We lease service robots to hotels, where changing staff, luggage and spilled drinks are hard on them.
We need a delivery robot that takes meals and parcels from the front desk to a guest's door by itself.

1. Volume is 2,000 a year. Factory cost should stay under US$3,000.
2. Two separately locked compartments, each for 10 kg and a box 250 mm wide, 190 deep and 190 high. Guests reach in between 300 and 900 mm above the floor.
3. At most 500 mm wide, 600 long and 1,100 high, and 60 kg empty. It turns on the spot within a 700 mm circle.
4. Doors open by themselves. While moving they stay within 650 mm of width and 150 mm in front of the closed doors. A closing door presses a hand with 50 N at most.
5. Compartments stay locked without power and against a key card. Staff can open them with hand tools.
6. Fully loaded, it travels at 1 m/s, climbs 5 degree ramps and crosses 10 mm sills.
7. On a power loss or emergency stop it halts within 0.5 m on the level and holds on a 5 degree ramp. With a flat battery it can still be pushed.
8. A touch of 30 N at either end stops the wheels without the navigation software.
9. It runs 8 hours on a charge at 70 W average, on 24 V. Our docks touch from below at 24 mm above the floor, with two fingers 42 mm apart, 130 mm in from the front end. Our hand chargers have a 5.5 x 2.5 barrel plug.
10. It carries our Android touch panel: glass 242 x 135 mm, lit area 217 x 107.
11. Half a litre spilled in a compartment stays out of the electronics.
12. One technician changes the battery in ten minutes, with the robot upright.

The maker has machining, fabrication, 3D printing, electronics and assembly shops, and regular suppliers of castings, forgings, mouldings, extrusions, pressings, rubber, springs and glass.

The designer's answer:

**What the corridor asks**

I take 50 kg for the robot and 20 kg for the goods. On a 5 degree ramp the full robot pulls back with 70 x 9.81 x sin 5° = 60 N. The shift needs 70 W x 8 h = 560 Wh. The other hard cases are a sill under one wheel, a stop at full speed, and a guest standing close to a moving door.

**Two bays in a narrow cabinet**

Two 250 mm boxes side by side fill the 500 mm limit before there are any walls. Boxes one behind the other need doors at both ends. I stack the bays, which gives a cabinet 420 mm wide. The lower floor lies 331 mm up and the upper ceiling 819 mm, inside the guests' reach. The battery and drive go underneath and the screen on top, tilted 29 degrees so that people can read it from above.

**Doors that don't swing at the guest**

Each bay has two leaves about 209 mm wide. On plain hinges they would sweep 209 mm forward, and 150 is allowed. Each leaf therefore rides on a four-bar linkage at its top and another at its bottom, with a 99 mm crank, a 73 mm follower and 55 mm between their pins on the leaf. The leaf first moves out, then turns 90 degrees and stands at the side, half of it beside the flank and half ahead of it. At the worst points of the swing it reaches about 130 mm forward, and the pair is about 572 mm wide.

A shaft ties the two cranks, so one worm gearmotor of 1.5 N m drives both. At 60 degrees a second the 100 degree swing takes 1.7 s. A 2 N m clutch protects the gears when somebody pulls on a leaf.

A sprung solenoid bolt bars a finger on each leaf and stays thrown without current. To keep cards off the bolt, a steel strip on the left leaf laps behind the right one, by 6.75 mm, but by only 1.75 mm at its notched ends, beside the bolt. The left leaf must therefore open with the right one or after it.

**Grip that grows with the load**

The drive wheels sit at mid-length, so the robot turns about its own centre. Six wheels on a rigid plate would leave a drive wheel hanging at a sill. Sprung drive wheels keep contact, but their grip is fixed by the spring whatever the load.

I put each drive wheel on a rocker with the front castor of its side. The pivot is 80 mm ahead of the axle, and the trailing castor touches the floor 66 mm ahead of the pivot. The tyre takes 66/146, or 45%, of the pivot's load, with no spring to buy or set. A 10 mm sill under the tyre turns the rocker about 5 degrees against the body; it has 8 that way.

**Wheels, motors and brakes**

The ramp needs 60 N x 0.084 m / 2 = 2.5 N m a wheel. A direct hub motor gives 6.5 N m continuously and 15 at peak. At 137 rpm the 168 mm tyre runs at 1.2 m/s. A geared motor could be smaller, but it adds gears to wear and to be heard at night.

The axle is C45, 17 mm across, with flats 14 mm apart and an 8 mm bore for the leads. The tyre load is estimated at 125 N and acts 46.5 mm outside the clamp. At the flats that gives 5,800 N mm / 394 mm³ = 15 MPa, so a fivefold jolt stays under 80, where C45 yields at about 300. Fatigue at the flats' shoulder, with side loads on the tyre, is still to be worked out.

Spring-applied brakes of 6 N m give 2 x 6 / 0.084 = 143 N. The loaded robot then stops from 1.2 m/s in 1.2² x 70 / (2 x 143) = 0.35 m. Before they bite it runs on 1.2 x 0.05 = 0.06 m, in the 0.05 s allowed for switches and brakes, which makes 0.41 m. A small reserve battery feeds only a brake release button, so a dead robot can be pushed.

**A steel box with a light cabinet**

The bottom plate and deck are 3 mm S235, 172 mm apart and tied by posts. Four 20 mm aluminium uprights carry bay plates of 1.9 mm steel, whose heights are set by cross pins. A welded cabinet would need a large jig and straightening. Metal stays where loads run and the skin is ABS, 2.5 to 3.5 mm thick, which helps the mass.

**What 2,000 a year pays for**

Covers are injection moulded. Thermoforming has cheaper tools, but gives no screw bosses. The moulded walls have draft, and those of the large covers meet inside in coves. The leaf is symmetrical about its mid-height, so one mould makes all four; the cost aim decides this.

Large plates are cut by laser and bent, since press tools of that size don't pay here. Cranks and followers come to 16,000 a year each, and get blanking dies. Wheel drums are die cast and then turned where bearings and magnets sit.

**Touches, knocks and spills**

A rubber-faced steel band at each end slides 4 mm against two springs of 1.1 N/mm. They hold it out with 13 N and push back with 22 N at full stroke. Two plunger switches and a ribbon switch round the corners go straight to the wheel driver.

The stop button at the tail is 179 mm above the floor, and people must stoop to it. A second one therefore stands on the top cover, 924 mm up, between the screen and the hatch. Either cuts the drives' supply and lets the springs brake the wheels.

A tray in each bay holds about 0.6 litre on the level. Behind it come a rubber dam round the bolt's slot, a gutter over the wheel driver and a kerb at the scanner's slot.

**Bought units and their leads**

The motors, brakes, castors, lidar, cameras, computer, wheel driver and 720 Wh pack are bought. The pack's case, 230 x 120 mm from the side, has room for ten by five cells of 21.7 mm, laid crosswise. It holds 42 of 5 Ah, seven in series and six abreast, which weigh 2.9 of its 4.5 kg; the free places take the sockets. The lidar looks out of a slot between base and cabinet, a depth camera looks ahead from behind a visor, and two more watch the floor. Leads climb beside the uprights through lined 14 x 38 mm windows in the bay plates. Motor leads leave through the hollow axles, with slack for the rockers.

**Building and servicing it**

The bottom plate gets its tail castors and bumpers, then the rockers, battery tray and deck. Electronics follow while the deck is open. Doors are built on the bench and stacked with the bay plates and liners down the uprights. The shells, side frames and top come after that, and the nose shell is the last cover. To change the battery, two screws free the nose shell and two more the strap; the pack then slides out forward.

**Check against the brief**

- Cost: not costed. The single leaf mould and the springless rockers serve it; the safety scanner asked for below may break it, and must be priced first.
- Bays: met for size, with a tray floor of 279 x 213 mm and 212 mm of height over the floor buffers. Reach is met at 331 to 819 mm. The 10 kg load is to be tested.
- Size: met at 448 x 508 x 973 mm, with a turning circle of 591 mm. The 50 kg is an estimate to be weighed.
- Doors: met for space, at about 572 mm of width and 130 mm forward. The closing force is estimated at 23 N in a gap of 5 mm, with the motor held to 0.15 A, and is to be tested.
- Locks: met without power. Opening with hand tools: met, with releases under the top cover and behind the tail shell, two screws each. Card resistance is to be tested at the strip's notched ends; if a card passes there, the bolt needs a shield.
- Travel: speed met at 1.2 m/s, and ramp torque met, at 2.5 N m a wheel against 6.5. The climb also needs tyre friction of 60 / (2 x 125) = 0.24, to be tested. Sills are to be tested: starting from rest against 10 mm needs friction of about 0.58, because of the forward pivots. If the tyres slip there, the nose castors must grow.
- Stopping: 0.41 m by calculation, to be tested because it relies on tyre grip. Holding: the brakes suffice, with 143 N against 60, but the tyres' grip on the ramp is to be proved too. Pushing with a flat pack: met, as the reserve can hold the brakes off for about 9 hours.
- Touch: missed above the bumpers, to be tested on them. The bumpers feel contact only from 42 to 85 mm above the floor, and their 4 mm stroke suits creeping speed; at travel speed the lidar and cameras must stop the robot. Switch strips must cover the ends higher up, and the lidar must become a safety scanner that stops the wheels by itself. Both weigh on the cost, and the scanner's room in the slot and the leads to strips on the door leaves are to be worked out. The wheel driver must hold backing to 0.04 m/s, a limit that isn't in the model yet: the robot then runs on 2 mm in the 0.05 s allowed for switches and brakes, and 0.4 mm while it brakes, within the bumper's 4 mm if the switches trip in the first 1.6.
- Running time: met, at 720/70 = 10.3 h when new. The pack still holds the shift's 560 Wh after losing 22%; one of 600 Wh would fall short after 7%.
- Dock, hand charger and panel: met, with contacts 24 mm up, 42 mm apart and 130 mm in from the nose, a 5.5 x 2.5 socket, and a seat for the 242 x 135 mm glass.
- Spills: the tray holds half a litre on the level. On a ramp it overflows, and the barriers behind it are to be tested.
- Battery change: four screws, to be timed.

One more weak spot remains. The pivots are the body's forward tipping edge, so a push of roughly 55 N at the screen may lift the tail. Buffers 44 mm tall under the rockers' arms bring the nose castors to bear after 5 degrees of tipping, where 36 mm ones would wait until 8; a ramp or a 10 mm sill turns the rockers no further that way. The push that then topples the robot is to be tested.

**Not yet fit to meet guests**

The model that follows lacks the safety scanner, the switch strips higher up and the limit on backing. All three hold up its release, and so does the toppling test.

design.py (build123d, millimetres) builds the pieces and their assembly, and ends with product, the parts list, where each made piece names the folder of its shop programs. Its other words: bodies: what moves as one, the first standing still; joins: how the copies of a body hold; joints: a tree, each at 0 in the pose drawn; stops: copies that meet at the end of a range; loops: pins that close a linkage; followers: pushed along until they touch; rolls: how it runs on the floor; springs: their two ends; cables: drawn only; order: each copy with the way it comes from, and how far; show: about six seconds of the product at work; along: threaded on before the wire is fixed; carries: the load of its use; yearly: how many are made in a year; spec: the ratings, loads, sizes and flows of such a product; drives: what moves each axis; tools: tool points with their payload. Part 1 of 4:

FILE: design.py
import functools
import math

from build123d import *

# The doors face -y; the robot travels toward +y, nose first.

# ---- Stock and fits
plate_t, plate_r = 3.04, 4  # heavy sheet and its inner bend radius
sheet_t, sheet_r = 1.9, 1.9  # light sheet
wall, seam = 3, 0.5  # moulded covers, and the gap between two of them
edge_break = 0.3  # of the sheet edges that a hand meets
cove = wall / 2  # radius of the inside corners where a moulding's walls meet
draft, shut_off = math.tan(math.radians(0.7)), math.tan(math.radians(3))  # of a moulded wall; of an edge along which the mould's halves shut on each other
clear = {3: 3.4, 4: 4.5, 5: 5.5, 6: 6.6, 8: 9}  # clearance holes by thread
pitch = {3: 0.5, 4: 0.7, 5: 0.8, 6: 1, 8: 1.25, 10: 1, 22: 1.5}
pilot = {2.9: 2.3, 3.5: 2.8, 4.2: 3.4, 4.8: 4}  # cored holes for thread-forming screws

# ---- Outside
half, seam_y = 210, -149  # half the cabinet's width; where the side frames begin
door_y, door_z, tier, door_gap = -195, 325, 249, 2.5
base_y, band_y, skirt_z, ledge_low, ledge_top = 240, -198, 86, 229, 274
stop_z, stop_well, stop_depth, stop_hole = 179, 48, 22, 22.3
port_z, port_size, port_r, cap_sunk = 136, (38, 18), 8, 2  # the capped recess under the stop button
nose_recess, nose_recess_z = (90, 12, 1.2), 165
sonar_x, sonar_z, sonar_d = 15, 277, 16
slot_y, slot_low, slot_top, shoulder_z = -14, 271, 309, 243  # the scanner's slot, and where the base's top edge is chamfered
reveal_x, eaves_z = 189, 848  # the side frames' inner edge; the top cover's lower edge
windows = [(425, 586), (650, 783)]  # side windows: sill and head
window_y, window_rise, pane_x, pane_t = (-86, -26), 10, half - 5.5, 2
arch_y, arch_top_y, arch_z, arch_proud, sill_z = 103, 62, 165, 3, 54  # wheel arch
foot_y, foot_seam_y, strip_size = 118, 36, (16, 4)
cargo_x, cargo_y, cargo_lean, cargo_r, cargo_edge, cargo_wall = 187.5, 196, 0.11, 40, -96, 3.5
rim_z, roof_slope, roof_end, crease_x = 860, 0.12, 124, 174  # top cover: height at the doors, rise of its deck
hump_z, hump_x, hump_foot, hump_end, hump_blend, brow_y = 924, 88, 128, 166, 5, 190
hatch_y, hatch_size = 112, (100, 48)
top_stop_y = 25  # a second stop button, between the screen and the hatch, for people who stand
well_size, well_z, well_screw, magnet_x, button_x = (84, 32), 904, 36, 24.5, 11  # under the hatch
visor_t, visor_size, accent_t = 2, (208, 156, 44), 0.5
brow_arch, brow_pane_x, glow_y, glow_size = (96, 58, 15), 99, 174, (100, 8, 2)  # the lit arch under the visor: half its foot, half its head, its height
pod_at, pod_tilt = (0, -115, 938.5), 29
pod_x, pod_top, pod_chin, pod_depth = 131, 76, -122, 28
glass, lit, glass_t, tape_t = (242, 135), (217, 107), 1.4, 0.5
pod_opening = (lit[0] + 11, lit[1] + 9)
chin_bar = (74, 10)
bumper_end, bumper_z, bumper_proud, bumper_travel = 108, (42, 85), 14, 4

# ---- The rockers' pivots: shoulder screw ISO 7379
PIVOT_SCREW_D = 10  # shoulder diameter, h8
PIVOT_SCREW_L = 50  # shoulder length, +0.25 / 0
PIVOT_SCREW_M = 8  # thread, major diameter
PIVOT_SCREW_PITCH = 1.25  # thread pitch
PIVOT_SCREW_B = 13  # thread length below the shoulder, neck included
PIVOT_SCREW_NECK = 6.25  # neck diameter between thread and shoulder
PIVOT_SCREW_NECKW = 2.8  # neck length, without thread
PIVOT_SCREW_RELIEF = 2  # grinding relief under the head, where the shoulder doesn't guide
PIVOT_SCREW_HEAD = 16  # head diameter
PIVOT_SCREW_K = 7  # head height
PIVOT_SCREW_HEX = 5  # hexagon socket, across flats
PIVOT_SCREW_SOCKET = 4.2  # socket depth

# ---- The charging leads' joints: male-female standoff M4 and crimp ring terminal M4
TERMINAL_POST_M = 4  # both threads, major diameter
TERMINAL_POST_PITCH = 0.7  # thread pitch
TERMINAL_POST_L = 15  # length of the hexagon, the height that it gives
TERMINAL_POST_STUD = 8  # stud length
TERMINAL_POST_AF = 7  # width across flats
TERMINAL_POST_DEPTH = 8  # female thread depth
RING_TERMINAL_HOLE = 4.3  # hole in the ring
RING_TERMINAL_B = 8.5  # ring's outer diameter
RING_TERMINAL_T = 0.8  # ring thickness
RING_TERMINAL_F = 7.8  # from the stud's axis to the sleeve
RING_TERMINAL_H = 10.5  # sleeve length
RING_TERMINAL_BARREL = 4.0  # barrel's outer diameter; its bore is BARREL - 2 T
RING_TERMINAL_BARRELL = 4.8  # barrel length
RING_TERMINAL_SLEEVE = 4.9  # sleeve diameter before crimping

# ---- Base
floor_z, deck_z = 40, 215  # undersides of the bottom plate and the deck
floor_top, deck_top = floor_z + plate_t, deck_z + plate_t
window_at, window_size, window_r = (77, -66), (50, 46), 13  # cable ways in the deck, beside the pack
wheel_d, wheel_w, wheel_x = 168, 46, 176
axle_z, axle_d, axle_flats, axle_end, axle_bore = wheel_d / 2, 17, 14, -78, 8
drum_d, drum_bore, drum_rim, drum_floor, drum_face = 141, 130, -19, 20, 24.5
stack, magnet_d, air_gap, slots, poles = 22, 118, 0.7, 27, 30
bearing_grip, bush_grip, grommet_grip = 0.02, 0.06, 0.4  # interference of a bearing or the stator, of a flanged bush, and of a rubber grommet
hub_bearing, cover_screws, cover_circle, cover_t = (17, 40, 12), 6, 135.5, 4
seat_d, collar_d, seat_z, key_size, key_y = 22, 24, (-12, -6, 8), (4, 10), 1
wave_h, disc_z, stator_hub, web_t = 0.9, 6.5, 33, 4  # working height of the wave washer; the face that carries the code disc
reader_r, reader_pegs, hall_slots = 27, (-12, 12), (3, 6, 9)  # the Hall sensors lie 240 electrical degrees apart
brake_d, brake_l, brake_bore, brake_screw, brake_square, brake_disc = 84, 18, 48, 38, 35, (68, 13.2, 15.8)
castor_x, castor_y, castor_h, castor_d, castor_w, castor_trail, castor_holes = 134, 166, 100, 75, 25, 20, 45  # with this trail a nose castor swivels clear of the pressed bumper at the end of its rocker's swing
# Each drive wheel shares a rocker with the nose castor of its side, so its grip grows with the load, and the body stands on the pivots and the tail castors
carrier_x, carrier_w, carrier_h, carrier_span = 113.6, 31.75, 22.225, (-45, 122)
carrier_low, carrier_face = castor_h - carrier_h, carrier_x + carrier_w / 2
# The pivots are the body's forward tipping edge: they lie so far ahead that the tail castors stay down under the brakes, with the upper bay loaded
pivot_y, pivot_z, pivot_d, rock, nod = 80, castor_h - carrier_h / 2, PIVOT_SCREW_D, 8, 5  # a rocker's tail rises by 8 degrees; it sinks by only 5, so that the nose castors soon bear when the body tips forward
clamp_y, clamp_t, arm_t, arm_screws, bush_d, bush_l = 17, 9.525, 6.35, (pivot_y - 26, pivot_y + 26), 12, 15
rocker_post, rocker_play = (15.875, 25.4), 0.15
rocker_post_x = [carrier_x + s * (carrier_w / 2 + 1 + rocker_play + rocker_post[0] / 2) for s in (-1, 1)]
stop_post_y, nose_post, post_d, post_body, buffer_d, bump_ring, fork_gap = -62, (62, 180), 10, 15.875, 20, 10, 11
buffer_reach = pivot_y - stop_post_y + math.sqrt(buffer_d ** 2 - fork_gap ** 2) / 2  # the arm's tail meets a buffer's far edge
droop_ring = round(pivot_z + (castor_h - pivot_z) / math.cos(math.radians(nod)) - buffer_reach * math.tan(math.radians(nod)) - floor_top, 1)
post_step = round(pivot_z + (castor_h + arm_t - pivot_z) / math.cos(math.radians(rock)) + buffer_reach * math.tan(math.radians(rock)), 1) + bump_ring
axle_way = (104, 70)  # a notch in the bottom plate clears each brake and the clamp's screws: where it begins, and its width
beam_w, beam_riser, beam_screws = 64, 67, [(x, y) for x in (-46, 46) for y in (-22, 0)]
spacer_d, spacer_at = 15.875, (castor_x + castor_holes / 2, castor_y - castor_holes / 2)
spacer_l, stud_depth = deck_z - castor_h - plate_t, 12
end_y, end_half, end_top = 225, 70, 86  # upturned ends of the bottom plate
tab_span, tab_y, tab_z, stud_y = (87, 121), 94, 60, 114  # tabs that hold the side frames' sills, and carry the bumpers' ends on studs
sill_post_x, sill_post_l = 183, deck_z - floor_top  # a post beside each tab ties it to the deck, against knocks on the bumper's corner and on the flank
guide_x, stopper_x, switch_x, guide_z, guide_l, guide_tube, guide_bush = 55, 38, 20, 68, 15, (4.2, 6), 8  # each guide is a tube on an M4 screw, which ends inside the band
band_z, band_t, band_r, fork_w = (56, 80), 4.76, 88, 5.9
ribbon_z, ribbon_t = (57, 71), 2  # a ribbon switch lies round each band, behind the rubber's free lip
band_x, band_front = half + 0.8, end_y - plate_t + guide_l  # inner faces of a bumper's band
bumper_spring = dict(wire=0.8, outer=10.5, active_coils=4, free_length=17, fitted_length=round(band_front - end_y - 1, 2))
# The pack slides out forward, over the bumper and between the nose posts; a strap across the rocker posts holds it in
battery, battery_plug_x, battery_plug_z, battery_handle = (100, 230, 120), 28, 100, (84, 28, 72)  # the handle: width, reach, height on the pack
tray_screw, tray_lift, tray_rim, tray_play, tray_ear = (62, 84), 45, 18, 1, 16
battery_z = floor_top + tray_lift + sheet_t
strap_y, strap_z, strap_w, pad, pad_gap = pivot_y + rocker_post[1] / 2, (floor_top + deck_z) / 2, 25, (80, 20, 7), deck_z - battery_z - battery[2]
battery_front = strap_y - pad_gap
battery_back = battery_front - battery[1]
vent_x, vent_y, fan_size, fan_holes, speaker_d = 44, -112, 40, 32, 36
vent_d = 7.5
contact_y, contact_x, contact_size, contact_screw, block_size, block_screw = 124, 21, (32, 12.7, 9.525), 11, (104, 25, 6.35), 45
contact_z, terminal_way, lock_washer_t = floor_z - block_size[2], 10, 0.9  # a brass post on each contact passes free through the block; a spring washer DIN 127 B holds the lead on it
lamp_y, lamp_board, lamp_screw, lens_size = -204, (132, 18, 1.6), 60, (156, 30, 9)
ledge_size, ear_w, ear_y = (20, 1.3, 15), 22, wall + 0.2 - base_y  # the tail shell's ledges slide in over the castor beam's ears and under the deck's
beam_ear_x, deck_ear_x = 100, 78
port_depth, tail_screw_x, port_tongue = base_y - end_y - wall, 13, (44, 22, port_z + 12)  # in the recess two screws hold the shell to a tongue of the bottom plate
socket_d, socket_flats, socket_flange, socket_l, socket_tag = 12, 11, 13.8, 14, 4.5  # barrel socket 5.5 x 2.5 for the hand charger
lidar_y, lidar_holes, lidar_way, lidar_d, lidar_z = 152, 46, 60, 52, slot_low + 10
kerb_h, kerb_t, slot_cover_w, slot_lift, gasket_t = 5, 2.6, 74, 60, 3  # the slot cover laps a kerb round the nose shell's way, with a gasket between them
gutter_y, gutter_size, gutter_lift, gutter_screw_x, drain_size = -150, (200, 98, 11), 35, 90, (10, 60)
reserve_at, reserve, reserve_feet = (-112, 140), (60, 58, 40), [(-36, 0), (36, 0)]
computer_at, computer, computer_holes = (-66, 52), (96, 92, 34), (108, 76)
driver_at, driver, driver_holes = (0, -160), (128, 94, 31), (140, 70)
power_at, power_board = (74, 54), (132, 132, 1.6)
board_r, lamp_lead = 2, 5
board_lift, clinch_d, nut_hole, grommet_d = 10, 4.2, 8.7, 8  # self-clinching standoffs and nuts M3, nuts M6; cable bushes
nose_screws, nose_rests, slot_screws = [(x, 203) for x in (-85, 85)], [(x, 30) for x in (-165, 165)], [(0, 10), (0, 100)]  # a driver reaches the first two from above, ahead of the cargo shell
trunk_at, trunk_size, trunk_r = (163, -62), (14, 38), 5  # cable ways in the bay plates

# ---- Cabinet
upright, upright_x, upright_y, upright_top, slot_w, slot_lip = 20, 167, (-97, -28), 846, 6, 1.8
upright_tap, frame_peg_z, frame_screw_z, rest_pin = 15, 245, 838, (4, 20)
play, end_play = 0.6, 0.4  # up and down, at each face of a door link and at each end of a door shaft before its bearings are bonded
sag = play + end_play  # a leaf hangs so far under the middle of its tier
tier_z = [door_z + sag + tier / 2, door_z + sag + tier * 1.5]
bay_half, bay_back = 119.5, (153, 126)  # from a tier's middle to its plates; back of the lower and the upper bay's frame
rail_h, rail_screw, back_h, back_screw = 24, 14, 30, (95, 20)
liner_x, liner_r, mouth_y, lamp_hole = 154, 14, -110, (125, bay_half - 20)
spill_tray, spill_wall, tray_stop, stop_buffer = (284, 218, 14), 2.4, (45, -116), (10, 20)
tray_y = tray_stop[1] + stop_buffer[0] / 2 + spill_tray[1] / 2 + 3.5
roof_z = tier_z[1] + bay_half + sheet_t
top_screws, keyhole, cover_slide = [(x, -157) for x in (-135, 135)], (12, 6.4), 8  # the top cover's front hooks into the roof; only the screws under the hatch hold it
door_board_at, door_board, router_at, router_feet = (0, -52), (120, 90, 1.6), (0, 40), [(-50, 0), (50, 0)]
brow_screws, brow_lamp_y = [(x, 153) for x in (-150, 150)], 162
camera_y, camera_z, camera_tilt, camera_screw, camera_tab_x = 139, 902, math.radians(20), 22.5, 29  # it looks down at the floor ahead
floor_camera, floor_camera_x, floor_camera_screw = (44, 14, 9), 106, 16
floor_tab_y, floor_tab_l, floor_tilt = 148, 26, math.radians(35)  # two more look down past the nose, from 5 to 65 degrees off the plumb
pod_screws, pod_lead, lead_hole, pod_back_rim, pod_wall = [(x, u) for x in (-45, 45) for u in (-45, 5)], (-40, -72), 18, -14, 2.5
chin_screws, bezel_screws = [(x, -88) for x in (-95, 95)], [(x, 35) for x in (-116.5, 116.5)]
inline_at, inline_size = (95, 20), (14, 30, 12)

# ---- Sockets, from the middle of their boards
power_plugs = {"battery": (-44, -50), "wheel driver": (45, -50), "charger": (-60, -22), "floor lamp": (-60, -9), "hand charger": (-49, -3.5), "reserve": (51, 45),
               "computer": (-44, 59), "fan": (-32, 59), "display": (-15, 59), "router": (-3, 59), "lidar": (16, 59), "sensors": (27, 59), "status": (45, 59),
               "doors": (60, -16), "top stop": (60, -27), **{name: (60, 10 * k - 5) for k, name in enumerate(("brake 0", "brake 1", "release", "stop", "watchdog", "power button"))}}
door_plugs = {"supply": (53, -14), "bus": (53, 9), **{f"motor {k}": (x, -39) for k, x in enumerate((37.5, -37.5, 12.5, -12.5))}, **{f"latch {k}": (-53, 10 * k - 12) for k in range(2)},
              **{f"switch {k}": (x, 39) for k, x in enumerate((42, 30, -42, -30, 18, 6, -18, -6))}, **{f"lamp {k}": (-53, 10 * k + 8) for k in range(3)}}
rj45, usb, small_plug, wide_plug = (16, 14, 20), (16, 8, 20), (10, 5, 6), (14, 7, 6)  # plugs on the bought units: width, height, length; the tables give their place along the face and their height
computer_plugs = {"router": (-37, 22, rj45), "display": (-18, 22, rj45), "camera": (2, 25, usb), "floor camera 1": (2, 14, usb), "floor camera 0": (21, 25, usb), "doors": (-37, 8, small_plug), "wheels": (-18, 8, small_plug),
                  "sonar 0": (21, 15, small_plug), "sonar 1": (21, 7, small_plug), "speaker": (38, 25, small_plug), "battery": (38, 15, small_plug)}
computer_side_plugs = {"supply": (24, 24, small_plug), "sensors": (10, 24, small_plug), "watchdog": (-4, 24, small_plug), "status": (-22, 24, wide_plug), "lidar": (28, 12, small_plug)}
driver_plugs = {"supply": (26, 20, wide_plug), "stop": (8, 20, small_plug), "bus": (-6, 20, small_plug), "bumper 0": (-22, 20, wide_plug), "bumper 1": (-40, 20, wide_plug), "right": (50, 10, wide_plug), "left": (-50, 10, wide_plug)}

# ---- Door linkage of a right-hand leaf
crank_pivot, crank_pin, follower_pivot, follower_pin, door_swing = (175, -126), (76, -128), (173, -183), (100, -178), 100
crank_l, follower_l = math.dist(crank_pivot, crank_pin), math.dist(follower_pivot, follower_pin)
crank_angle = math.degrees(math.atan2(crank_pin[1] - crank_pivot[1], crank_pin[0] - crank_pivot[0]))
follower_angle = math.degrees(math.atan2(follower_pin[1] - follower_pivot[1], follower_pin[0] - follower_pivot[0]))
pin_d, link_bore, bush_flange = 6, 8, 3.5
follower_h = bush_flange + play  # heights over a bay plate
tab_h = follower_h + plate_t + bush_flange + play
crank_h = tab_h + sheet_t + bush_flange + play
pin_head, pin_l, pin_shank, link_flange = (9, 1.2), 11.4, pin_d + 0.04, 11
groove_z, groove_d, groove_w = sheet_t + bush_flange + plate_t + 2 * play, 5, 0.75  # for an E-clip DIN 6799 5
shaft_d, shaft_seat, shaft_flat, journal_flat, drive_l = 12.7, 10, 4.3, 3.3, 22
door_bearing, bearing_flange = (8, 16, 5), (18, 1.1)
journal_d, drive_d = door_bearing[0] + 0.008, door_bearing[0] - 0.02  # the bearing slides over the driven end, and is pressed on its journal (m5)
door_seat = door_bearing[1] + 0.03  # the outer ring slides into the plate, where retaining compound holds it; the lower one's flange carries the door
gearbox, gearbox_back, gearbox_holes, gearbox_feet = (50, 32, 21), 16, [(x, y) for x in (-11, 25) for y in (-12, 12)], 2.5
crank_w, end_switch_at, sense_gap = 24, (35, 9), 1  # a switch lies so far along and beside the crank, whose edge trips it 2 degrees before the end
switch_ear, open_stop_at = 8, 38  # from a switch to its screw; along the open crank to its stop buffer
latch_y, latch_body, latch_screw, bolt, bolt_travel = -165, (28, 24, 36), 19, (20, 8), 10
dam_size = (31, 19, 5)  # it keeps spilt drink out of the bolt's slot
finger_x, finger_y = 2.5, (-160, -148)  # each leaf has a finger that lies behind the bolt
plate_edge, buffer_l = door_y + 5, 170  # the shut leaves bear on rubber trims on the bay plates' edges
leaf_screws, web_y, web_x = [(x, z) for x in (40, 70) for z in (-80, 80)], -182, (28, 82)
astragal_lap, astragal_end_lap, astragal_back, astragal_h, astragal_arm = 8, 3, 14, 233, 20  # a strip on each left leaf laps behind the right one

pod_plane = Plane(pod_at, (1, 0, 0), (0, -math.sin(math.radians(pod_tilt)), math.cos(math.radians(pod_tilt))))
seat_plane = pod_plane.offset(-pod_depth - 1)
roof_plane = Plane((0, door_y, rim_z), (1, 0, 0), (0, -roof_slope, 1))
visor_plane = Plane((0, hump_end, hump_z), (-1, 0, 0), (0, hump_z - eaves_z, brow_y - hump_end)).shift_origin((0, (hump_end * 3 + brow_y * 2) / 5, (hump_z * 3 + eaves_z * 2) / 5))
brow_pane_plane = visor_plane.shift_origin((0, brow_y, eaves_z)).offset(-wall - pane_t)
camera_plane = Plane((0, camera_y, camera_z), (1, 0, 0), (0, math.cos(camera_tilt), -math.sin(camera_tilt)))
front_plane = Plane((0, 0, 0), (1, 0, 0), (0, -1, 0))  # x across, z up, looking at the doors
floor_plane = Plane((0, floor_tab_y, eaves_z), (1, 0, 0), (0, math.sin(floor_tilt), -math.cos(floor_tilt))).shift_origin((0, floor_tab_y + 16 * math.cos(floor_tilt), eaves_z + 16 * math.sin(floor_tilt)))


# ---- Drawing aids
def outline(points, plane=Plane.XY):
    """A face from corners (u, v) or (u, v, radius)."""
    edges, ends = [], []
    for k, p in enumerate(points):
        c, a, b = (Vector(q[0], q[1]) for q in (p, points[k - 1], points[(k + 1) % len(points)]))
        a, b, r = (a - c).normalized(), (b - c).normalized(), p[2] if len(p) > 2 else 0
        turn = math.radians(a.get_angle(b)) / 2
        ends.append((c + a * (r / math.tan(turn)), c + (a + b).normalized() * (r / math.sin(turn) - r), c + b * (r / math.tan(turn))) if r else (c, c, c))
    for k, (a, mid, b) in enumerate(ends):
        following = ends[(k + 1) % len(ends)][0]
        if (a - b).length > 1e-6:
            edges.append(Edge.make_three_point_arc(a, mid, b))
        if (b - following).length > 1e-6:
            edges.append(Edge.make_line(b, following))
    face = Face(Wire(edges))
    return plane * (face if face.normal_at().Z > 0 else -face)


def both(points):
    """The right half of an outline, and its mirror image."""
    return [*points, *((-p[0], *p[1:]) for p in reversed(points))]


def oblong(w, h, r=0, x=0, y=0):
    return [(x + w / 2, y - h / 2, r), (x + w / 2, y + h / 2, r), (x - w / 2, y + h / 2, r), (x - w / 2, y - h / 2, r)]


def corners(w, h):
    return [p[:2] for p in oblong(w, h)]


def grown(points, by):
    """An anticlockwise outline with each edge moved outward: one amount for all, or one for each edge."""
    by, out = by if isinstance(by, list) else [by] * len(points), []
    for k, p in enumerate(points):
        c = Vector(p[0], p[1])
        a, b = (c - Vector(*points[k - 1][:2])).normalized(), (Vector(*points[(k + 1) % len(points)][:2]) - c).normalized()
        turn = a.X * b.Y - a.Y * b.X
        c += (a * by[k] - b * by[k - 1]) / turn
        r = p[2] if len(p) > 2 else 0
        out.append((c.X, c.Y, max(r + math.copysign(1, turn) * min(by[k], by[k - 1], key=abs), 0.8) if r else 0))
    return out


def folded(path, t, r, plane):
    """The section of a bent strip, from the corners of its middle line."""
    sides = [[], []]
    for k, p in enumerate(path):
        c = Vector(*p)
        a = (c - Vector(*path[k - 1])).normalized() if k else None
        b = (Vector(*path[k + 1]) - c).normalized() if k < len(path) - 1 else a
        a = b if a is None else a
        turn, left = a.X * b.Y - a.Y * b.X, Vector(-a.Y - b.Y, a.X + b.X) / (1 + a.dot(b))
        for side, way in zip(sides, (1, -1)):
            q = c + left * (way * t / 2)
            side.append((q.X, q.Y, 0 if abs(turn) < 1e-6 else r if turn * way > 0 else r + t))
    return outline(sides[0] + sides[1][::-1], plane)


def taper(a, b):
    return Solid.make_loft([a.outer_wire(), b.outer_wire()], ruled=True)


def tapered(points, plane, height, by):
    """A drafted prism: its top outline has grown by so much."""
    return taper(outline(points, plane), outline(grown(points, by), plane.offset(height)))


def flow(section, rows):
    """A solid through section(*row) for each row; a row's last number is the length over which the crease there is blended."""
    mix = lambda a, b, t: [u + (v - u) * t for u, v in zip(a, b)]
    runs, last = [], rows[0][:-1]
    for before, row, after in zip(rows, rows[1:], rows[2:]):
        a, b = (mix(row[:-1], other[:-1], row[-1] / abs(other[0] - row[0])) for other in (before, after))
        runs.append([last, a])
        if row[-1]:
            runs.append([mix(mix(a, row[:-1], k / 4), mix(row[:-1], b, k / 4), k / 4) for k in range(5)])
        last = b
    runs.append([last, rows[-1][:-1]])
    faces = [section(*rows[0][:-1]), section(*rows[-1][:-1])]
    for run in runs:
        cuts = [section(*row) for row in run]
        lofted = Solid.make_loft([cut.outer_wire() for cut in cuts], ruled=len(run) == 2)
        faces += [f for f in lofted.faces() if all(abs((f.center() - cut.center()).dot(cut.normal_at())) > 1e-3 for cut in (cuts[0], cuts[-1]))]
    return Solid(Shell(faces)).fix()


def edges_in(body, plane):
    return body.edges().filter_by(lambda e: all(abs(plane.to_local_coords(e @ t).Z) < 1e-3 for t in (0, 0.3, 0.7, 1)))


def eased(body, r, way):
    """The body with a radius round its end face on that side."""
    return body.fillet(r, body.faces().sort_by(Axis((0, 0, 0), way))[-1].edges())


def brushed(blank, t, open_holes=()):
    """A sheet piece with the edges of its outline, its windows and the holes of those sizes broken."""
    across = lambda e: e.geom_type == GeomType.LINE and abs(e.length - t) < 1e-4
    with BuildPart() as piece:
        add(blank)
        cut_faces = [f for f in piece.faces() if sum(map(across, f.edges())) > 1]
        mouths = [e for e in piece.edges().filter_by(GeomType.CIRCLE) if e.is_closed and round(2 * e.radius, 2) in open_holes]
        chamfer([e for f in cut_faces for e in f.edges() if not across(e)] + mouths, edge_break)
    return piece.part


def rod(d, at, way, length):
    return Solid.make_cylinder(d / 2, length, Plane(at, z_dir=way))


def boss(d, at, way, length):
    """A drafted boss, from its tip toward the wall that it stands on."""
    return Solid.make_cone(d / 2, d / 2 + length * draft, length, Plane(at, z_dir=way))


def cored(d, at, way, length):
    """A drafted hole, from its mouth inward."""
    return Solid.make_cone(d / 2 + 0.04, d / 2 + 0.04 - length * draft * 0.75, length, Plane(at, z_dir=way))


def block(x, y, z):
    return Solid.make_box(x[1] - x[0], y[1] - y[0], z[1] - z[0], Plane((x[0], y[0], z[0])))


def holes(d, places, z=(-50, 50)):
    return [rod(d, (x, y, z[0]), (0, 0, 1), z[1] - z[0]) for x, y in places]


def tapped(d, at, way, depth):
    """A blind thread, and its core hole three pitches deeper."""
    return rod(d, at, way, depth) + rod(d - pitch[d], at, way, depth + 3 * pitch[d])


def about(centre, places):
    return [(centre[0] + x, centre[1] + y) for x, y in places]


def circle_of(d, count, start=0):
    return [(d / 2 * math.cos(math.radians(start + 360 * k / count)), d / 2 * math.sin(math.radians(start + 360 * k / count))) for k in range(count)]


def turned(profile):
    """A piece of revolution about z, from corners (radius, z)."""
    with BuildPart() as piece:
        revolve(outline(profile, Plane.XZ), Axis.Z)
    return piece.part


def sleeve(bore, outside, low, high):
    return turned([(bore / 2, low), (outside / 2, low), (outside / 2, high), (bore / 2, high)])


def board_holes(size):
    return corners(size[0] - 9, size[1] - 9)


def gearbox_places(side):
    return [(side * (crank_pivot[0] - x), crank_pivot[1] + y) for x, y in gearbox_holes]


def beside_crank(along, beside, turn):
    at = Vector(crank_pivot) + Vector(along, beside).rotate(Axis.Z, crank_angle + turn)
    return at.X, at.Y


def end_switch_places(side):
    """Each switch, and the way in which its ear points."""
    along, beside = end_switch_at
    (x1, y1), (x2, y2) = beside_crank(along, -beside, 0), beside_crank(along, beside, door_swing)
    return [((side * x1, y1), (-side, 0)), ((side * x2, y2), (0, 1))]


def end_switch_screws(side):
    return [(x + u * switch_ear, y + v * switch_ear) for (x, y), (u, v) in end_switch_places(side)]


def stop_buffer_places(side):
    """One ends the crank's swing, the other keeps the tray off the linkage."""
    edge = crank_w / 2 - (crank_w / 2 - 7.5) * (open_stop_at + crank_w / 2) / (crank_l + 7.5 + crank_w / 2)
    return [(side * x, y) for x, y in (beside_crank(open_stop_at, edge + stop_buffer[0] / 2, door_swing), tray_stop)]


# ---- Covers: each is a skin, less a room, plus its bosses
@functools.cache
def tail_skin(w=0):
    section = lambda z, y: outline(both([(half - w, seam_y + 10), (half - w, y + w, seam_y - y - w)]), Plane.XY.offset(z))
    body = flow(section, [(skirt_z - 60, -base_y, 0), (ledge_low - 0.4 * w, -base_y, 7), (ledge_top - 0.4 * w, band_y, 9), (door_z + 60, band_y, 0)])
    well = Solid.make_cone(stop_well / 2 + w, stop_well / 2 - 2 + w, stop_depth + 1 + w, Plane((0, -base_y - 1, stop_z), z_dir=(0, 1, 0)))
    port = tapered(grown(oblong(*port_size, port_r, y=port_z), w), front_plane.offset(base_y + 1), -port_depth - 1 - w, -(port_depth + 1 + w) * draft)
    body -= [eased(recess, cove + w, (0, 1, 0)) for recess in (well, port)]
    mouths = [e for e in edges_in(body, front_plane.offset(base_y - w)) if port_z - port_size[1] < e.center().Z < stop_z + stop_well and abs(e.center().X) < stop_well]
    return body.fillet(cove, mouths) if w else body.fillet(2, [e for e in mouths if e.length > stop_well])


@functools.cache
def make_tail_shell():
    top, end = door_z - door_gap / 2, seam_y - seam
    wide, tip, reach = ledge_size
    root = tip + 0.9
    seats = [(s * x, z) for x, z in ((beam_ear_x, castor_h + plate_t + root / 2), (deck_ear_x, deck_z - 0.2 - root / 2)) for s in (-1, 1)]
    ledges = [tapered(oblong(wide, tip, x=x, y=z), Plane.XZ.offset(base_y - wall - reach), reach + 0.5, (root - tip) / 2) for x, z in seats]
    sleeves = [boss(sonar_d + 4, (x, band_y + 7, sonar_z), (0, -1, 0), 22) & tail_skin(1) for x in (-sonar_x, sonar_x)]
    with BuildPart() as shell:
        add(tail_skin())
        add(tail_skin(wall), mode=Mode.SUBTRACT)
        extrude(outline([(-base_y - 5, skirt_z), (end, skirt_z + 96 * draft), (end, top - 96 * draft), (-base_y - 5, top)], Plane.YZ), half + 5, both=True, mode=Mode.INTERSECT)
        add(ledges + sleeves)
        add([rod(sonar_d + 0.1, (x, band_y - 16, sonar_z), (0, 1, 0), 30) for x in (-sonar_x, sonar_x)], mode=Mode.SUBTRACT)
        add(rod(stop_hole, (0, -base_y, stop_z), (0, 1, 0), 40), mode=Mode.SUBTRACT)
        add([rod(d, (x, -base_y, port_z), (0, 1, 0), 20) for d, x in ((socket_flange + 0.8, 0), (clear[4], -tail_screw_x), (clear[4], tail_screw_x))], mode=Mode.SUBTRACT)
    return shell.part


@functools.cache
def cap_skin(w=0):
    """It stops on the cove round the recess's floor. A finger nail goes into the notch in its lower edge"""
    right, upper_right, upper_left, left = grown(oblong(*port_size, port_r), 0.1)
    notch = [(-5.5, left[1], 1), (-4, left[1] + 2, 1), (4, left[1] + 2, 1), (5.5, left[1], 1)]
    high = port_depth - cove - cap_sunk - w
    return tapered(grown([right, upper_right, upper_left, left, *notch], -w), Plane.XY, high, -high * draft)


def make_port_cap():
    with BuildPart() as cap:
        add(cap_skin())
        add(cap_skin(1.5), mode=Mode.SUBTRACT)
    return cap.part


@functools.cache
def nose_skin(w=0):
    section = lambda z, x, y, r: outline(both([(x - w, slot_y - 60), (x - w, y - w, r - w)]), Plane.XY.offset(z))
    lean, corner = (shoulder_z - skirt_z) * draft, base_y + seam_y
    rows = [(skirt_z - 5, half, base_y, corner, 0), (shoulder_z - 0.35 * w, half - lean, base_y - lean, corner - lean, 7), (slot_low - w, reveal_x + 0.55 * w, 212 + 0.55 * w, 63, 0)]
    body = flow(section, rows)
    return body.fillet(cove, [e for e in edges_in(body, Plane.XY.offset(slot_low - w)) if e.center().Y > slot_y]) if w else body


def round_scanner(width, start):
    """An outline that runs forward from start, and round the scanner."""
    return both([(width / 2, start), (width / 2, lidar_y + width / 2, width / 2)])


@functools.cache
def nose_screens():
    """The back wall of the scanner's slot, on each side of the slot cover, and the kerb that joins its halves; they stand on the shell's top."""
    foot, high, front, end = Plane.XY.offset(slot_low), slot_top - slot_low - 1, slot_y + kerb_t, reveal_x - 2
    kerb = lidar_way / 2 + kerb_t
    plan = both([(end, slot_y), (end, front), (kerb, front, 2 * cove), (kerb, lidar_y + kerb, kerb)])
    screens = tapered(plan, foot, high, -high * draft)
    screens -= tapered(oblong(slot_cover_w + 2 * seam, 4 * base_y), foot.offset(kerb_h), high, high * draft)
    screens += tapered(oblong(2 * end, 2 * base_y, y=slot_y + base_y), foot, -wall, -wall * draft)  # the shell's top, into which their roots are rounded
    screens = screens.fillet(cove, [e for e in edges_in(screens, foot) if slot_y + 1 < e.center().Y < lidar_y + 2 * kerb and abs(e.center().X) < end - 1]).split(foot)
    return screens - tapered(round_scanner(lidar_way, slot_y - 5), foot, kerb_h + 1, 0.1)


def nose_recess_core(reach=3):
    wide, high, deep = nose_recess
    floor = base_y - (nose_recess_z - skirt_z) * draft - deep
    return tapered(oblong(wide, high, high / 2 - 1, y=nose_recess_z), front_plane.offset(-floor), -reach, reach * math.tan(math.radians(5)))


@functools.cache
def make_nose_shell():
    edge, tongue = -seam_y + seam, reveal_x - 1
    keep = [(-tongue, slot_y), (tongue, slot_y), (tongue, edge), (half + 5, edge), (half + 5, base_y + 5), (-half - 5, base_y + 5), (-half - 5, edge), (-tongue, edge)]
    with BuildPart() as shell:
        add(nose_skin())
        add(nose_skin(wall), mode=Mode.SUBTRACT)
        add(tapered(keep, Plane.XY.offset(slot_low), skirt_z - slot_low, (skirt_z - slot_low) * draft), mode=Mode.INTERSECT)
        add(tapered(round_scanner(lidar_way, slot_y - 5), Plane.XY.offset(slot_low), -wall - 1, 0.1), mode=Mode.SUBTRACT)  # open to the rear, so that the shell slides off past the scanner
        add(nose_screens())
        add(holes(clear[4], nose_screws, (slot_low - 5, slot_low + 1)), mode=Mode.SUBTRACT)
        add(nose_recess_core(), mode=Mode.SUBTRACT)
    return shell.part


def make_slot_cover():
    """It stays on the deck and roofs the nose shell's way past the scanner; what falls on it drips off outside the kerb"""
    mid = sheet_t / 2
    with BuildPart() as cover:
        extrude(folded([(slot_y + mid, slot_top - 1 - deck_top - slot_lift), (slot_y + mid, mid), (0, mid)], sheet_t, sheet_r, Plane.YZ), slot_cover_w / 2, both=True)
        extrude(outline(round_scanner(slot_cover_w, 0)), sheet_t)
        add(holes(lidar_d + 3, [(0, lidar_y)]) + holes(clear[4], slot_screws), mode=Mode.SUBTRACT)
    return cover.part


def make_slot_gasket():
    """It is stuck under the slot cover, bears on the kerb and hugs the scanner"""
    start, end = slot_y + sheet_t + sheet_r, lidar_y - slot_cover_w / 2
    with BuildPart() as gasket:
        extrude(outline(round_scanner(slot_cover_w - 3, start)), gasket_t)
        extrude(outline(both([(lidar_d / 2, start), (lidar_d / 2, end, 8)])), gasket_t, mode=Mode.SUBTRACT)
        add(holes(lidar_d - 0.6, [(0, lidar_y)]), mode=Mode.SUBTRACT)
    return gasket.part


def make_drip_gutter():
    """It roofs the wheel driver under the lower doorway, and runs off at both ends into the deck's drains"""
    (long, wide, high), mid = gutter_size, sheet_t / 2
    y = wide / 2 - mid
    with BuildPart() as gutter:
        extrude(folded([(-y, high), (-y, mid), (y, mid), (y, high)], sheet_t, sheet_r, Plane.YZ), long / 2, both=True)
        add(holes(clear[4], [(-gutter_screw_x, 0), (gutter_screw_x, 0)]), mode=Mode.SUBTRACT)
    return gutter.part


@functools.cache
def side_skin(w=0):
    """The right side frame, run on past its cut edges."""
    face = [(-200, 0), (200, 0), (200, shoulder_z), (15, shoulder_z, 20), (-30, 302, 6), (foot_y, 321, 14), (foot_y, 392, 18), (34, 432, 16), (30, 812, 30), (200, 862), (200, 900), (-200, 900)]
    splay = [0, 0, slot_low - shoulder_z, 8, 18, 6, 6, 6, 3, 0, 0, 0]
    depth = half - reveal_x
    thick = [w * math.hypot(1, s / depth) for s in splay]
    level = lambda x, ease: outline(grown(face, [s * (half - x) / depth - t - ease * (0 < s < 20) for s, t in zip(splay, thick)]), Plane.YZ.offset(x))
    inner_face = Plane.YZ.offset(half - w)
    if w:
        body = taper(level(reveal_x - w / 3, 0), level(half - w, 0))
        body = body.fillet(2 * cove, [e for e in edges_in(body, inner_face) if abs(e.center().Y) < reveal_x and skirt_z < e.center().Z < eaves_z])
    else:
        body = flow(level, [(reveal_x, 0, 0), (half - 2.4, 0, 2), (half, 2.4, 0)])
    for sill, head in windows:
        light = [(window_y[0], sill, 9), (window_y[1], sill + 2, 9), (window_y[1], head + window_rise, 9), (window_y[0], head, 12)]
        reveal = lambda x, by: outline(grown(light, by + w), Plane.YZ.offset(x))
        body -= flow(reveal, [(reveal_x - 2, -4, 0), (half - w - 2, -1.5, 1.5), (half - w + 1, 2, 0)])
    if w:
        body = body.fillet(cove, [e for e in edges_in(body, inner_face) if seam_y < e.center().Y < 0 and windows[0][0] - window_rise < e.center().Z < eaves_z])
    arch = both([(arch_y, 10), (arch_y, skirt_z, 20), (arch_top_y, arch_z, 25)])
    return body + tapered(grown(arch, 8 - w / 2), Plane.YZ.offset(half - w - 1), arch_proud + 1, -8)


def pane_outline():
    sill, head = windows[0][0] - 4, windows[1][1] + window_rise + 4
    return oblong(window_y[1] - window_y[0] + 6, head - sill, 5, sum(window_y) / 2, (sill + head) / 2)


def make_window_pane():
    """One pane lies behind both windows of a side frame."""
    with BuildPart() as pane:
        extrude(outline(pane_outline()), pane_t)
    return pane.part


@functools.cache
def side_frame():
    edge, top = -seam_y - seam, eaves_z - seam
    keep = [(-edge, skirt_z + 1), (-arch_y, skirt_z + 1, 3), (-arch_y, sill_z, 3), (arch_y, sill_z, 3), (arch_y, skirt_z + 1, 3), (edge + 2, skirt_z + 1), (edge, slot_low + 3), (edge - 2, top), (-edge, top)]
    face, peg = upright_x + upright / 2, 4
    feet = {(face, y, z): reach for y in upright_y for z, reach in ((frame_peg_z, peg), (frame_screw_z, 0))}
    with BuildPart() as frame:
        add(side_skin())
        add(side_skin(wall), mode=Mode.SUBTRACT)
        add(tapered(keep, Plane.YZ.offset(half + arch_proud + 1), -30, -30 * draft), mode=Mode.INTERSECT)
        add([boss(8.4, at, (1, 0, 0), half - 1 - face) for at in feet])
        add([boss(slot_w - 0.2, (face - peg, y, frame_peg_z), (1, 0, 0), peg) for y in upright_y])  # pegs, free to slide up and down the uprights' slots
        add([cored(pilot[4.2], (x - reach, y, z), (1, 0, 0), half - 2.5 - x + reach) for (x, y, z), reach in feet.items()], mode=Mode.SUBTRACT)
        add([rod(clear[5], (half - 5, y, tab_z), (1, 0, 0), 12) for y in (-tab_y, tab_y)], mode=Mode.SUBTRACT)  # wide, for the frame's growth with heat
        add([tapered(oblong(24, 40, x=y, y=tab_z), Plane.YZ.offset(half), -5, 1) for y in (-arch_y, arch_y)], mode=Mode.SUBTRACT)  # seats for the bottom plate's tabs
        add([foot_seam(), tapered(grown(pane_outline(), 4), Plane.YZ.offset(pane_x), reveal_x - pane_x - 1, 0.5)], mode=Mode.SUBTRACT)
    return frame.part


@functools.cache
def foot_seam():
    return tapered(oblong(1.6, 112, x=foot_seam_y, y=370), Plane.YZ.offset(half + 0.2), -1, -0.3)


def make_right_side_frame():
    return side_frame()


def make_left_side_frame():
    with BuildPart() as frame:
        add(side_frame().mirror(Plane.YZ))
    return frame.part


def make_side_strip():
    with BuildPart() as strip:
        Box(2 * arch_y, *strip_size, align=(Align.CENTER, Align.CENTER, Align.MIN))
        add(holes(clear[3], [(-tab_y, 0), (tab_y, 0)]), mode=Mode.SUBTRACT)
    return strip.part


def cargo_face(z):
    return cargo_y - (z - slot_top) * cargo_lean


def cargo_screws():
    return [(x, back, z + end * (bay_half - back_screw[1])) for z, back in zip(tier_z, bay_back) for end in (-1, 1) for x in (-back_screw[0], back_screw[0])]


@functools.cache
def cargo_skin(w=0):
    def section(z):
        far = cargo_face(z) - w
        return outline(both([(cargo_x - w + 10 * draft, cargo_edge - 10), (cargo_x - w - (far - cargo_edge) * draft, far, cargo_r - w)]), Plane.XY.offset(z))
    body = taper(section(slot_top - 10), section(eaves_z + 50))
    body = body.split(Plane((0, slot_y, slot_top + w), z_dir=(0, -draft, 1)))
    return body.fillet(12 - w, [e for e in body.faces().sort_by(Axis.Z)[0].edges() if e.center().Y > cargo_edge])


def cargo_rim():
    """The free edge of each flank, as (y, z) from the corner at the top downward; it lies behind the side frame"""
    corner, top, low = round(cargo_face(eaves_z)) - cargo_r + 4, eaves_z - 1.4, roof_z + 2
    return [(corner, top), (10, top - (corner - 10) * shut_off), (0, low), (cargo_edge, low + cargo_edge * shut_off), (cargo_edge, 400), (slot_y + 6, 335)]


@functools.cache
def make_cargo_shell():
    rim, far = cargo_rim(), cargo_y + 5
    keep = [(far, slot_top - 5), (far, rim[0][1] + (far - rim[0][0]) * draft), *rim, (rim[-1][0], slot_top - 5)]
    with BuildPart() as shell:
        add(cargo_skin())
        add(cargo_skin(cargo_wall), mode=Mode.SUBTRACT)
        extrude(outline(keep, Plane.YZ), half, both=True, mode=Mode.INTERSECT)
        add([boss(9, (x, y, z), (0, 1, 0), cargo_face(z) - 1.8 - y) for x, y, z in cargo_screws()])
        add([cored(pilot[4.2], (x, y, z), (0, 1, 0), cargo_face(z) - 3.5 - y) for x, y, z in cargo_screws()], mode=Mode.SUBTRACT)
    return shell.part


def top_plan(w=0):
    return grown(both([(half, door_y, seam_y - door_y), (half, 148, 24), (120, brow_y, 90)]), -w)


@functools.cache
def top_skin(w=0):
    def section(y, deck, edge, foot):
        return outline(both([(half + 8, 800), (half + 8, edge - 1.25 * w), (crease_x - 0.35 * w, deck - w, 24 - w), (foot - 0.45 * w, deck - w, 22 + w), (hump_x - 0.45 * w, hump_z - w, 16 - w)]), Plane.XZ.offset(-y))
    deck = lambda y: rim_z + (y - door_y) * roof_slope
    body = flow(section, [(door_y - 5, deck(door_y - 5), 849, hump_foot + 4, 0), (roof_end - w / 4, deck(roof_end - w / 4), 853, hump_foot - 8, 10), (brow_y + 6, 862 - w / 8, 838, hump_foot + 22, 0)])
    body = body.split(visor_plane.offset(-w), Keep.BOTTOM)
    body = body.fillet(hump_blend - w, [e for e in body.faces().sort_by(Axis(visor_plane.origin, visor_plane.z_dir))[-1].edges() if e.center().Z > eaves_z - w])
    seat, skirt = seat_plane.offset(-w), tapered(top_plan(w), Plane.XY.offset(roof_z - 1 - w), 115, -115 * draft)
    well = eased(tapered(grown(oblong(*well_size, 8, y=hatch_y), w), Plane.XY.offset(well_z - w), 30, 0.8), cove + w, (0, 0, -1))
    if w < wall:
        return (body & skirt).split(seat, Keep.BOTTOM) - well
    body = body.split(seat, Keep.BOTTOM)  # the room inside has a cove round the pod's seat, along the skirt and round the well
    body = body.fillet(cove, [e for e in edges_in(body, seat) if e.center().Y > door_y - 4.9]) & skirt
    body = body.fillet(cove, [e for e in body.edges() if skirt.shell().distance_to(e @ 0.5) < 1e-3 and min((e @ 0).Z, (e @ 1).Z) > roof_z]) - well
    return body.fillet(cove, [e for e in edges_in(body, Plane.XY.offset(hump_z - w)) if well.distance_to(e @ 0.5) < 1e-3])


def magnet_seats():
    """For the magnets that meet the hatch's"""
    return [cored(6.1, (x, hatch_y, well_z + 1), (0, 0, -1), 2) for x in (-magnet_x, magnet_x)]


def brow_notch(reach=1):
    """The arch in the front rim, through the wall and so far out."""
    foot, head, high = brow_arch
    return Solid.extrude(outline(both([(foot, eaves_z - 1), (head, eaves_z + high, 40)]), front_plane.offset(13 - brow_y)), (0, 13 + reach, 0))


def top_step():
    """Where the rim rises from the doors to the side frames, as (y, z); it leans for the mould"""
    low, end = door_z + 2 * tier + door_gap / 2, seam_y - seam
    return [(end - (eaves_z - low) * shut_off, low), (end, eaves_z)]


@functools.cache
def top_moulding():
    step = top_step()
    keep = [(door_y - 5, step[0][1]), *step, (brow_y + 5, eaves_z), (brow_y + 5, hump_z + 5), (door_y - 5, hump_z + 5)]
    posts = [(x, y, roof_z) for x, y in top_screws] + [(x, y, eaves_z + sheet_t) for x, y in brow_screws]
    with BuildPart() as cover:
        add(top_skin())
        add(top_skin(wall), mode=Mode.SUBTRACT)
        extrude(outline(keep, Plane.YZ), half + 5, both=True, mode=Mode.INTERSECT)
        add([boss(9.2, at, (0, 0, 1), 60) & top_skin(1.5) for at in posts])
        add([cored(pilot[4.8], at, (0, 0, 1), 60) & top_skin(wall) for at in posts], mode=Mode.SUBTRACT)
        add(holes(clear[4], [(-well_screw, hatch_y), (well_screw, hatch_y)], (well_z - 5, well_z + 1)) + holes(12.2, [(-button_x, hatch_y), (button_x, hatch_y)], (well_z - 5, well_z + 1)), mode=Mode.SUBTRACT)
        add(magnet_seats(), mode=Mode.SUBTRACT)
        add(holes(stop_hole, [(0, top_stop_y)], (hump_z - 5, hump_z + 1)), mode=Mode.SUBTRACT)
        add(tapered(oblong(84, 18, 2, y=172), Plane.XY.offset(eaves_z + 16), 45, -0.6), mode=Mode.SUBTRACT)  # the camera's window
        add(brow_notch(), mode=Mode.SUBTRACT)
    return cover.part


@functools.cache
def make_top_cover():
    with BuildPart() as cover:
        add(top_moulding())
        add(rod(lead_hole, seat_plane.from_local_coords((*pod_lead, -8)), seat_plane.z_dir, 10), mode=Mode.SUBTRACT)  # for the screen's cables
        add([rod(d, seat_plane.from_local_coords((x, u, -6)), seat_plane.z_dir, 8) for d, places in ((clear[4], pod_screws), (clear[3], chin_screws)) for x, u in places], mode=Mode.SUBTRACT)
    return cover.part


@functools.cache
def hatch_skin():
    body = tapered(oblong(*hatch_size, 10), Plane.XY, wall, -0.06)
    return body.fillet(1.2, body.faces().sort_by(Axis.Z)[-1].edges())

def make_hatch():
    reach = hump_z - well_z - 2.2  # down to the magnets in the well
    with BuildPart() as hatch:
        add(hatch_skin())
        add(tapered(oblong(well_size[0], well_size[1], 8), Plane.XY, -4, -0.3) - tapered(oblong(well_size[0] - 4, well_size[1] - 4, 6), Plane.XY, -4, 0.1))  # lip
        for x in (-magnet_x, magnet_x):  # magnet posts
            add(boss(9, (x, 0, -reach), (0, 0, 1), reach + 0.5))
            add([rod(6.1, (x, 0, -reach), (0, 0, 1), 3), Solid.make_cone(2.4, 2.1, reach, Plane((x, 0, -reach)))], mode=Mode.SUBTRACT)
    return hatch.part


def make_visor():
    foot, head, high = visor_size
    with BuildPart() as visor:
        extrude(outline(both([(foot / 2, -high / 2, 5), (head / 2, high / 2, 14)])), visor_t)
    return visor.part


def make_brow_pane():
    """It is bonded behind the brow's arch, and stands on its lower edge."""
    with BuildPart() as pane:
        extrude(outline(both([(brow_pane_x, 0, 1), (brow_pane_x, brow_arch[2] + 4, 6)])), pane_t)
    return pane.part


def make_accent():
    """The tinted streak on the right of the top cover; the left one is the same strip, turned over."""
    with BuildPart() as accent:
        extrude(outline([(154, 78, 1.5), (159, 78, 1.5), (163, 200, 300), (162, 300, 16), (132, 310, 2), (134, 298, 2), (146, 286, 10), (151, 200, 300)]), accent_t)
    return accent.part


def bent_brow_plate():
    on_tab = lambda x, rise, out: camera_plane.from_local_coords((x, -rise, out)) - Vector(0, 0, eaves_z)
    tip = on_tab(0, 10, -sheet_t / 2)
    corner = tip.Y - (tip.Z - sheet_t / 2) * math.tan(camera_tilt)
    bend = corner + (sheet_r + sheet_t / 2) * math.tan(math.pi / 4 + camera_tilt / 2)
    knee, root = floor_tab_y - sheet_t / 2 * math.tan(floor_tilt / 2), floor_tab_y - 3
    floor_tab = [(root, sheet_t / 2), (knee, sheet_t / 2), (knee + floor_tab_l * math.cos(floor_tilt), sheet_t / 2 + floor_tab_l * math.sin(floor_tilt))]
    with BuildPart() as brow:
        extrude(outline(top_plan(wall + 1)), sheet_t)
        extrude(outline(both([(half, door_y - 5), (half, 70), (70, 70), (60, bend + 4), (camera_tab_x, bend + 4), (camera_tab_x, bend)])), sheet_t, mode=Mode.SUBTRACT)
        extrude(outline(oblong(2 * brow_pane_x + 4, 2 * (wall + pane_t + 1.5), 1, y=brow_y)), sheet_t, mode=Mode.SUBTRACT)  # for the brow pane
        extrude(folded([(bend, sheet_t / 2), (corner, sheet_t / 2), (tip.Y, tip.Z)], sheet_t, sheet_r, Plane.YZ), camera_tab_x, both=True)  # camera tab
        add([rod(clear[3], on_tab(x, 0, -3), camera_plane.z_dir, 5) for x in (-camera_screw, camera_screw)], mode=Mode.SUBTRACT)
        for x in (-floor_camera_x, floor_camera_x):  # a window for each floor camera, with its tab bent up out of it
            extrude(outline(oblong(floor_camera[0] + 4, floor_tab_l + 5, x=x, y=root + (floor_tab_l + 5) / 2)), sheet_t, mode=Mode.SUBTRACT)
            extrude(folded(floor_tab, sheet_t, sheet_r, Plane.YZ.offset(x)), floor_camera[0] / 2, both=True)
            add([rod(clear[3], floor_plane.from_local_coords((x + u, 0, -3)) - Vector(0, 0, eaves_z), floor_plane.z_dir, 5) for u in (-floor_camera_screw, floor_camera_screw)], mode=Mode.SUBTRACT)
        add(holes(clear[5], brow_screws) + holes(clinch_d, [(-lamp_screw, brow_lamp_y), (lamp_screw, brow_lamp_y)]) + holes(grommet_d, [(0, brow_lamp_y)]), mode=Mode.SUBTRACT)
    return brow.part


def make_brow_plate():
    return brushed(bent_brow_plate(), sheet_t)


@functools.cache
def lens_skin(w=0):
    long, wide, high = lens_size
    body = tapered(grown(oblong(long, wide, wide / 2 - 1), -w), Plane.XY, high - w, -0.2)
    return body.fillet(6 - w, body.faces().sort_by(Axis.Z)[-1].edges())


def make_lamp_lens():
    places = [(-lamp_screw, 0), (lamp_screw, 0)]
    with BuildPart() as lens:
        add(lens_skin())
        add(lens_skin(2), mode=Mode.SUBTRACT)
        add([boss(6.5, (x, y, lamp_board[2]), (0, 0, 1), lens_size[2] - lamp_board[2] - 1) for x, y in places])  # they clamp the board
        add([boss(clear[3], (x, y, lens_size[2] + 0.1), (0, 0, -1), lens_size[2]) for x, y in places], mode=Mode.SUBTRACT)
    return lens.part


@functools.cache
def pod_skin(w=0):
    """The screen pod about the middle of its glass: y runs up the slope."""
    cuts = []
    for turn in map(math.radians, range(0, 89, 11)):
        rest, z = 1 - math.sin(turn), -w - (pod_depth + 1 - w) * (1 - math.cos(turn))
        x, top, chin = pod_x - w - (6 - w) * rest, pod_top - w - (5 - w) * rest, pod_chin + w + (29 - w) * rest
        cuts.append(outline(both([(x, chin, 24 - w - 6 * rest), (x, top, 9 - w - 3 * rest)]), Plane.XY.offset(z)).outer_wire())
    return Solid.make_loft(cuts)


@functools.cache
def glass_rebate():
    return Solid.extrude(outline(oblong(glass[0] + 0.6, glass[1] + 0.6, 3.3), Plane.XY.offset(-glass_t - tape_t)), (0, 0, 3))


def pod_rim():
    """The pod front's rim, as (y, z): level under the chin, then rising to the top."""
    return [(pod_chin - 5, 0.5 - pod_depth), (-40, 0.5 - pod_depth), (pod_top + 5, -16)]


@functools.cache
def make_pod_front():
    keep = [*pod_rim(), (pod_top + 5, 5), (pod_chin - 5, 5)]
    seat = pod_wall - pod_depth - 1
    with BuildPart() as pod:
        add(pod_skin())
        extrude(outline(keep, Plane.YZ), pod_x + 5, both=True, mode=Mode.INTERSECT)
        add(pod_skin(wall), mode=Mode.SUBTRACT)
        add(tapered(oblong(glass[0] + 6, glass[1] + 6, 4), Plane.XY.offset(0.5 - wall), -1.9, -2.5))  # the ledge under the glass
        add([glass_rebate(), tapered(oblong(*pod_opening, 2), Plane.XY, -5, 0.15)], mode=Mode.SUBTRACT)
        add([boss(5.6, (x, u, seat), (0, 0, 1), -seat - wall + 0.5) for x, u in chin_screws + bezel_screws])  # they stand on the pod's back
        add([cored(pilot[2.9], (x, u, seat), (0, 0, 1), depth) for places, depth in ((chin_screws, -seat - wall), (bezel_screws, 13)) for x, u in places], mode=Mode.SUBTRACT)
        add(tapered(oblong(chin_bar[0] + 0.6, 12, y=pod_chin + 2), Plane.XY.offset(-pod_depth), chin_bar[1] + 0.5, -0.2), mode=Mode.SUBTRACT)
    return pod.part


def make_glass_tape():
    with BuildPart() as tape:
        extrude(outline(oblong(*glass, 3)), tape_t)
        extrude(outline(oblong(*pod_opening, 2)), tape_t, mode=Mode.SUBTRACT)
    return tape.part


@functools.cache
def pod_back_skin(w=0):
    section = lambda z, x, top, chin: outline(both([(x - w, chin + w, 20 - w), (x - w, top - w, 9 - w)]), Plane.XY.offset(z))
    return flow(section, [(-pod_depth - 1 + w, pod_x - 10 + w / 2, 46 + 0.85 * w, pod_chin + 13, 0), (-21 + 0.75 * w, pod_x - 4.7, pod_top - 6, pod_chin + 10, 2), (pod_back_rim + w, pod_x - 4.3, pod_top - 4.5, pod_chin + 9.5, 0)])


def make_pod_back():
    with BuildPart() as back:
        add(pod_back_skin())
        add(eased(pod_back_skin(pod_wall), 1.2, (0, 0, -1)), mode=Mode.SUBTRACT)
        add(holes(clear[4], pod_screws) + holes(clear[3], chin_screws + bezel_screws) + holes(lead_hole, [pod_lead]), mode=Mode.SUBTRACT)
        add(tapered(oblong(6, 10, y=pod_chin + 11), Plane.XY.offset(-22), 10, 0.6), mode=Mode.SUBTRACT)  # for the sensor bar's lead
    return back.part


@functools.cache
def leaf_skin(w=0):
    plan = [(-60, door_y + w), (half - w, door_y + w, seam_y - door_y - w), (half - w, seam_y + 10), (-60, seam_y + 10)]
    return Solid.extrude(outline(plan, Plane.XY.offset(-tier)), (0, 0, 2 * tier))


@functools.cache
def make_leaf():
    """A right-hand leaf about the middle of its tier; turned over, it is a left-hand one."""
    high, end, inner = (tier - door_gap) / 2, seam_y - 2 * seam, door_y + wall
    keep = [(door_y - 1, -high), (end, -high + 46 * draft), (end, high - 46 * draft), (door_y - 1, high)]
    ribs = [oblong(1.8, 190, x=9), *(oblong(152, 1.8, x=85, y=z) for z in (-55, 0, 55))]
    with BuildPart() as leaf:
        add(leaf_skin())
        add(leaf_skin(wall), mode=Mode.SUBTRACT)
        extrude(outline(keep, Plane.YZ.offset(door_gap / 2)), half, mode=Mode.INTERSECT)
        add([tapered(rib, front_plane.offset(-inner + 0.5), -8, -0.15) for rib in ribs])
        add([boss(7, (x, web_y, z), (0, -1, 0), web_y - inner + 1) for x, z in leaf_screws])
        add([cored(pilot[3.5], (x, web_y, z), (0, -1, 0), web_y - inner + 0.5) for x, z in leaf_screws], mode=Mode.SUBTRACT)
    return leaf.part


@functools.cache
def liner_skin(back, w=0):
    mouth = grown(oblong(2 * liner_x, 2 * bay_half - 0.4, liner_r), -w)
    depth = back - sheet_t - w - mouth_y
    body = tapered(grown(mouth, w * draft), front_plane.offset(-mouth_y + w), -depth - w, -(depth + w) * draft)
    return body.fillet(7 - w, body.faces().sort_by(Axis.Y)[-1].edges())


@functools.cache
def liner_outside(back):
    """The skin, and the flange that closes the doorway beside it, with a cove along its root."""
    flange = Solid.extrude(outline(oblong(2 * half - 14, 2 * (bay_half - liner_r - 0.5), 4), front_plane.offset(-mouth_y)), (0, wall, 0))
    body = liner_skin(back) + flange
    return body.fillet(cove, [e for e in edges_in(body, front_plane.offset(-mouth_y - wall)).filter_by(Axis.Z) if abs(e.center().X) < liner_x])


@functools.cache
def liner(back):
    """A bay's lining about the middle of its tier"""
    with BuildPart() as lining:
        add(liner_outside(back))
        add(liner_skin(back, wall), mode=Mode.SUBTRACT)
        add([rod(clear[4], (x, back - 10, z), (0, 1, 0), 12) for x, z in corners(2 * back_screw[0], 2 * (bay_half - back_screw[1]))], mode=Mode.SUBTRACT)
        add(rod(6, (lamp_hole[0], back - 10, lamp_hole[1]), (0, 1, 0), 12), mode=Mode.SUBTRACT)  # for the lamp's lead
    return lining.part


def make_lower_liner():
    return liner(bay_back[0])


def make_upper_liner():
    return liner(bay_back[1])


@functools.cache
def spill_skin(w=0):
    body = tapered(grown(oblong(*spill_tray[:2], 16), -w), Plane.XY.offset(w), spill_tray[2], 3)
    return body.fillet(5 - w, body.faces().sort_by(Axis.Z)[0].edges())


def make_spill_tray():
    with BuildPart() as tray:
        add(spill_skin())
        add(spill_skin(spill_wall), mode=Mode.SUBTRACT)
    return tray.part


@functools.cache
def bumper_skin():
    lean = math.tan(math.radians(4))  # of its ends, for the mould
    section = lambda z, out: outline(both([(half + out, -bumper_end - (z - band_z[0]) * lean), (half + out, -base_y - out, base_y + seam_y + out)]), Plane.XY.offset(z))
    low, high = bumper_z
    return flow(section, [(low, bumper_proud, 0), (high - 8, bumper_proud - 1, 5), (high, 3, 0)])


def make_bumper_strip():
    inner = both([(half, -bumper_end + 10), (half, -base_y, base_y + seam_y)])
    seat = both([(band_x + band_t, -band_front - band_t, band_r + band_t), (band_x + band_t, -bumper_end + 10)])
    lip = grown(seat, ribbon_t)
    with BuildPart() as strip:
        add(bumper_skin())
        extrude(outline(inner, Plane.XY.offset(band_z[1])), 10, mode=Mode.SUBTRACT)
        extrude(outline(seat, Plane.XY.offset(band_z[1])), ribbon_z[1] - band_z[1], mode=Mode.SUBTRACT)  # for the band
        extrude(outline(lip, Plane.XY.offset(ribbon_z[1] + 0.5)), band_z[0] - 1.5 - ribbon_z[1], mode=Mode.SUBTRACT)  # for the ribbon switch
        add(tapered(lip, Plane.XY.offset(band_z[0] - 1), bumper_z[0] - band_z[0], 1), mode=Mode.SUBTRACT)  # room for the castors
    return strip.part
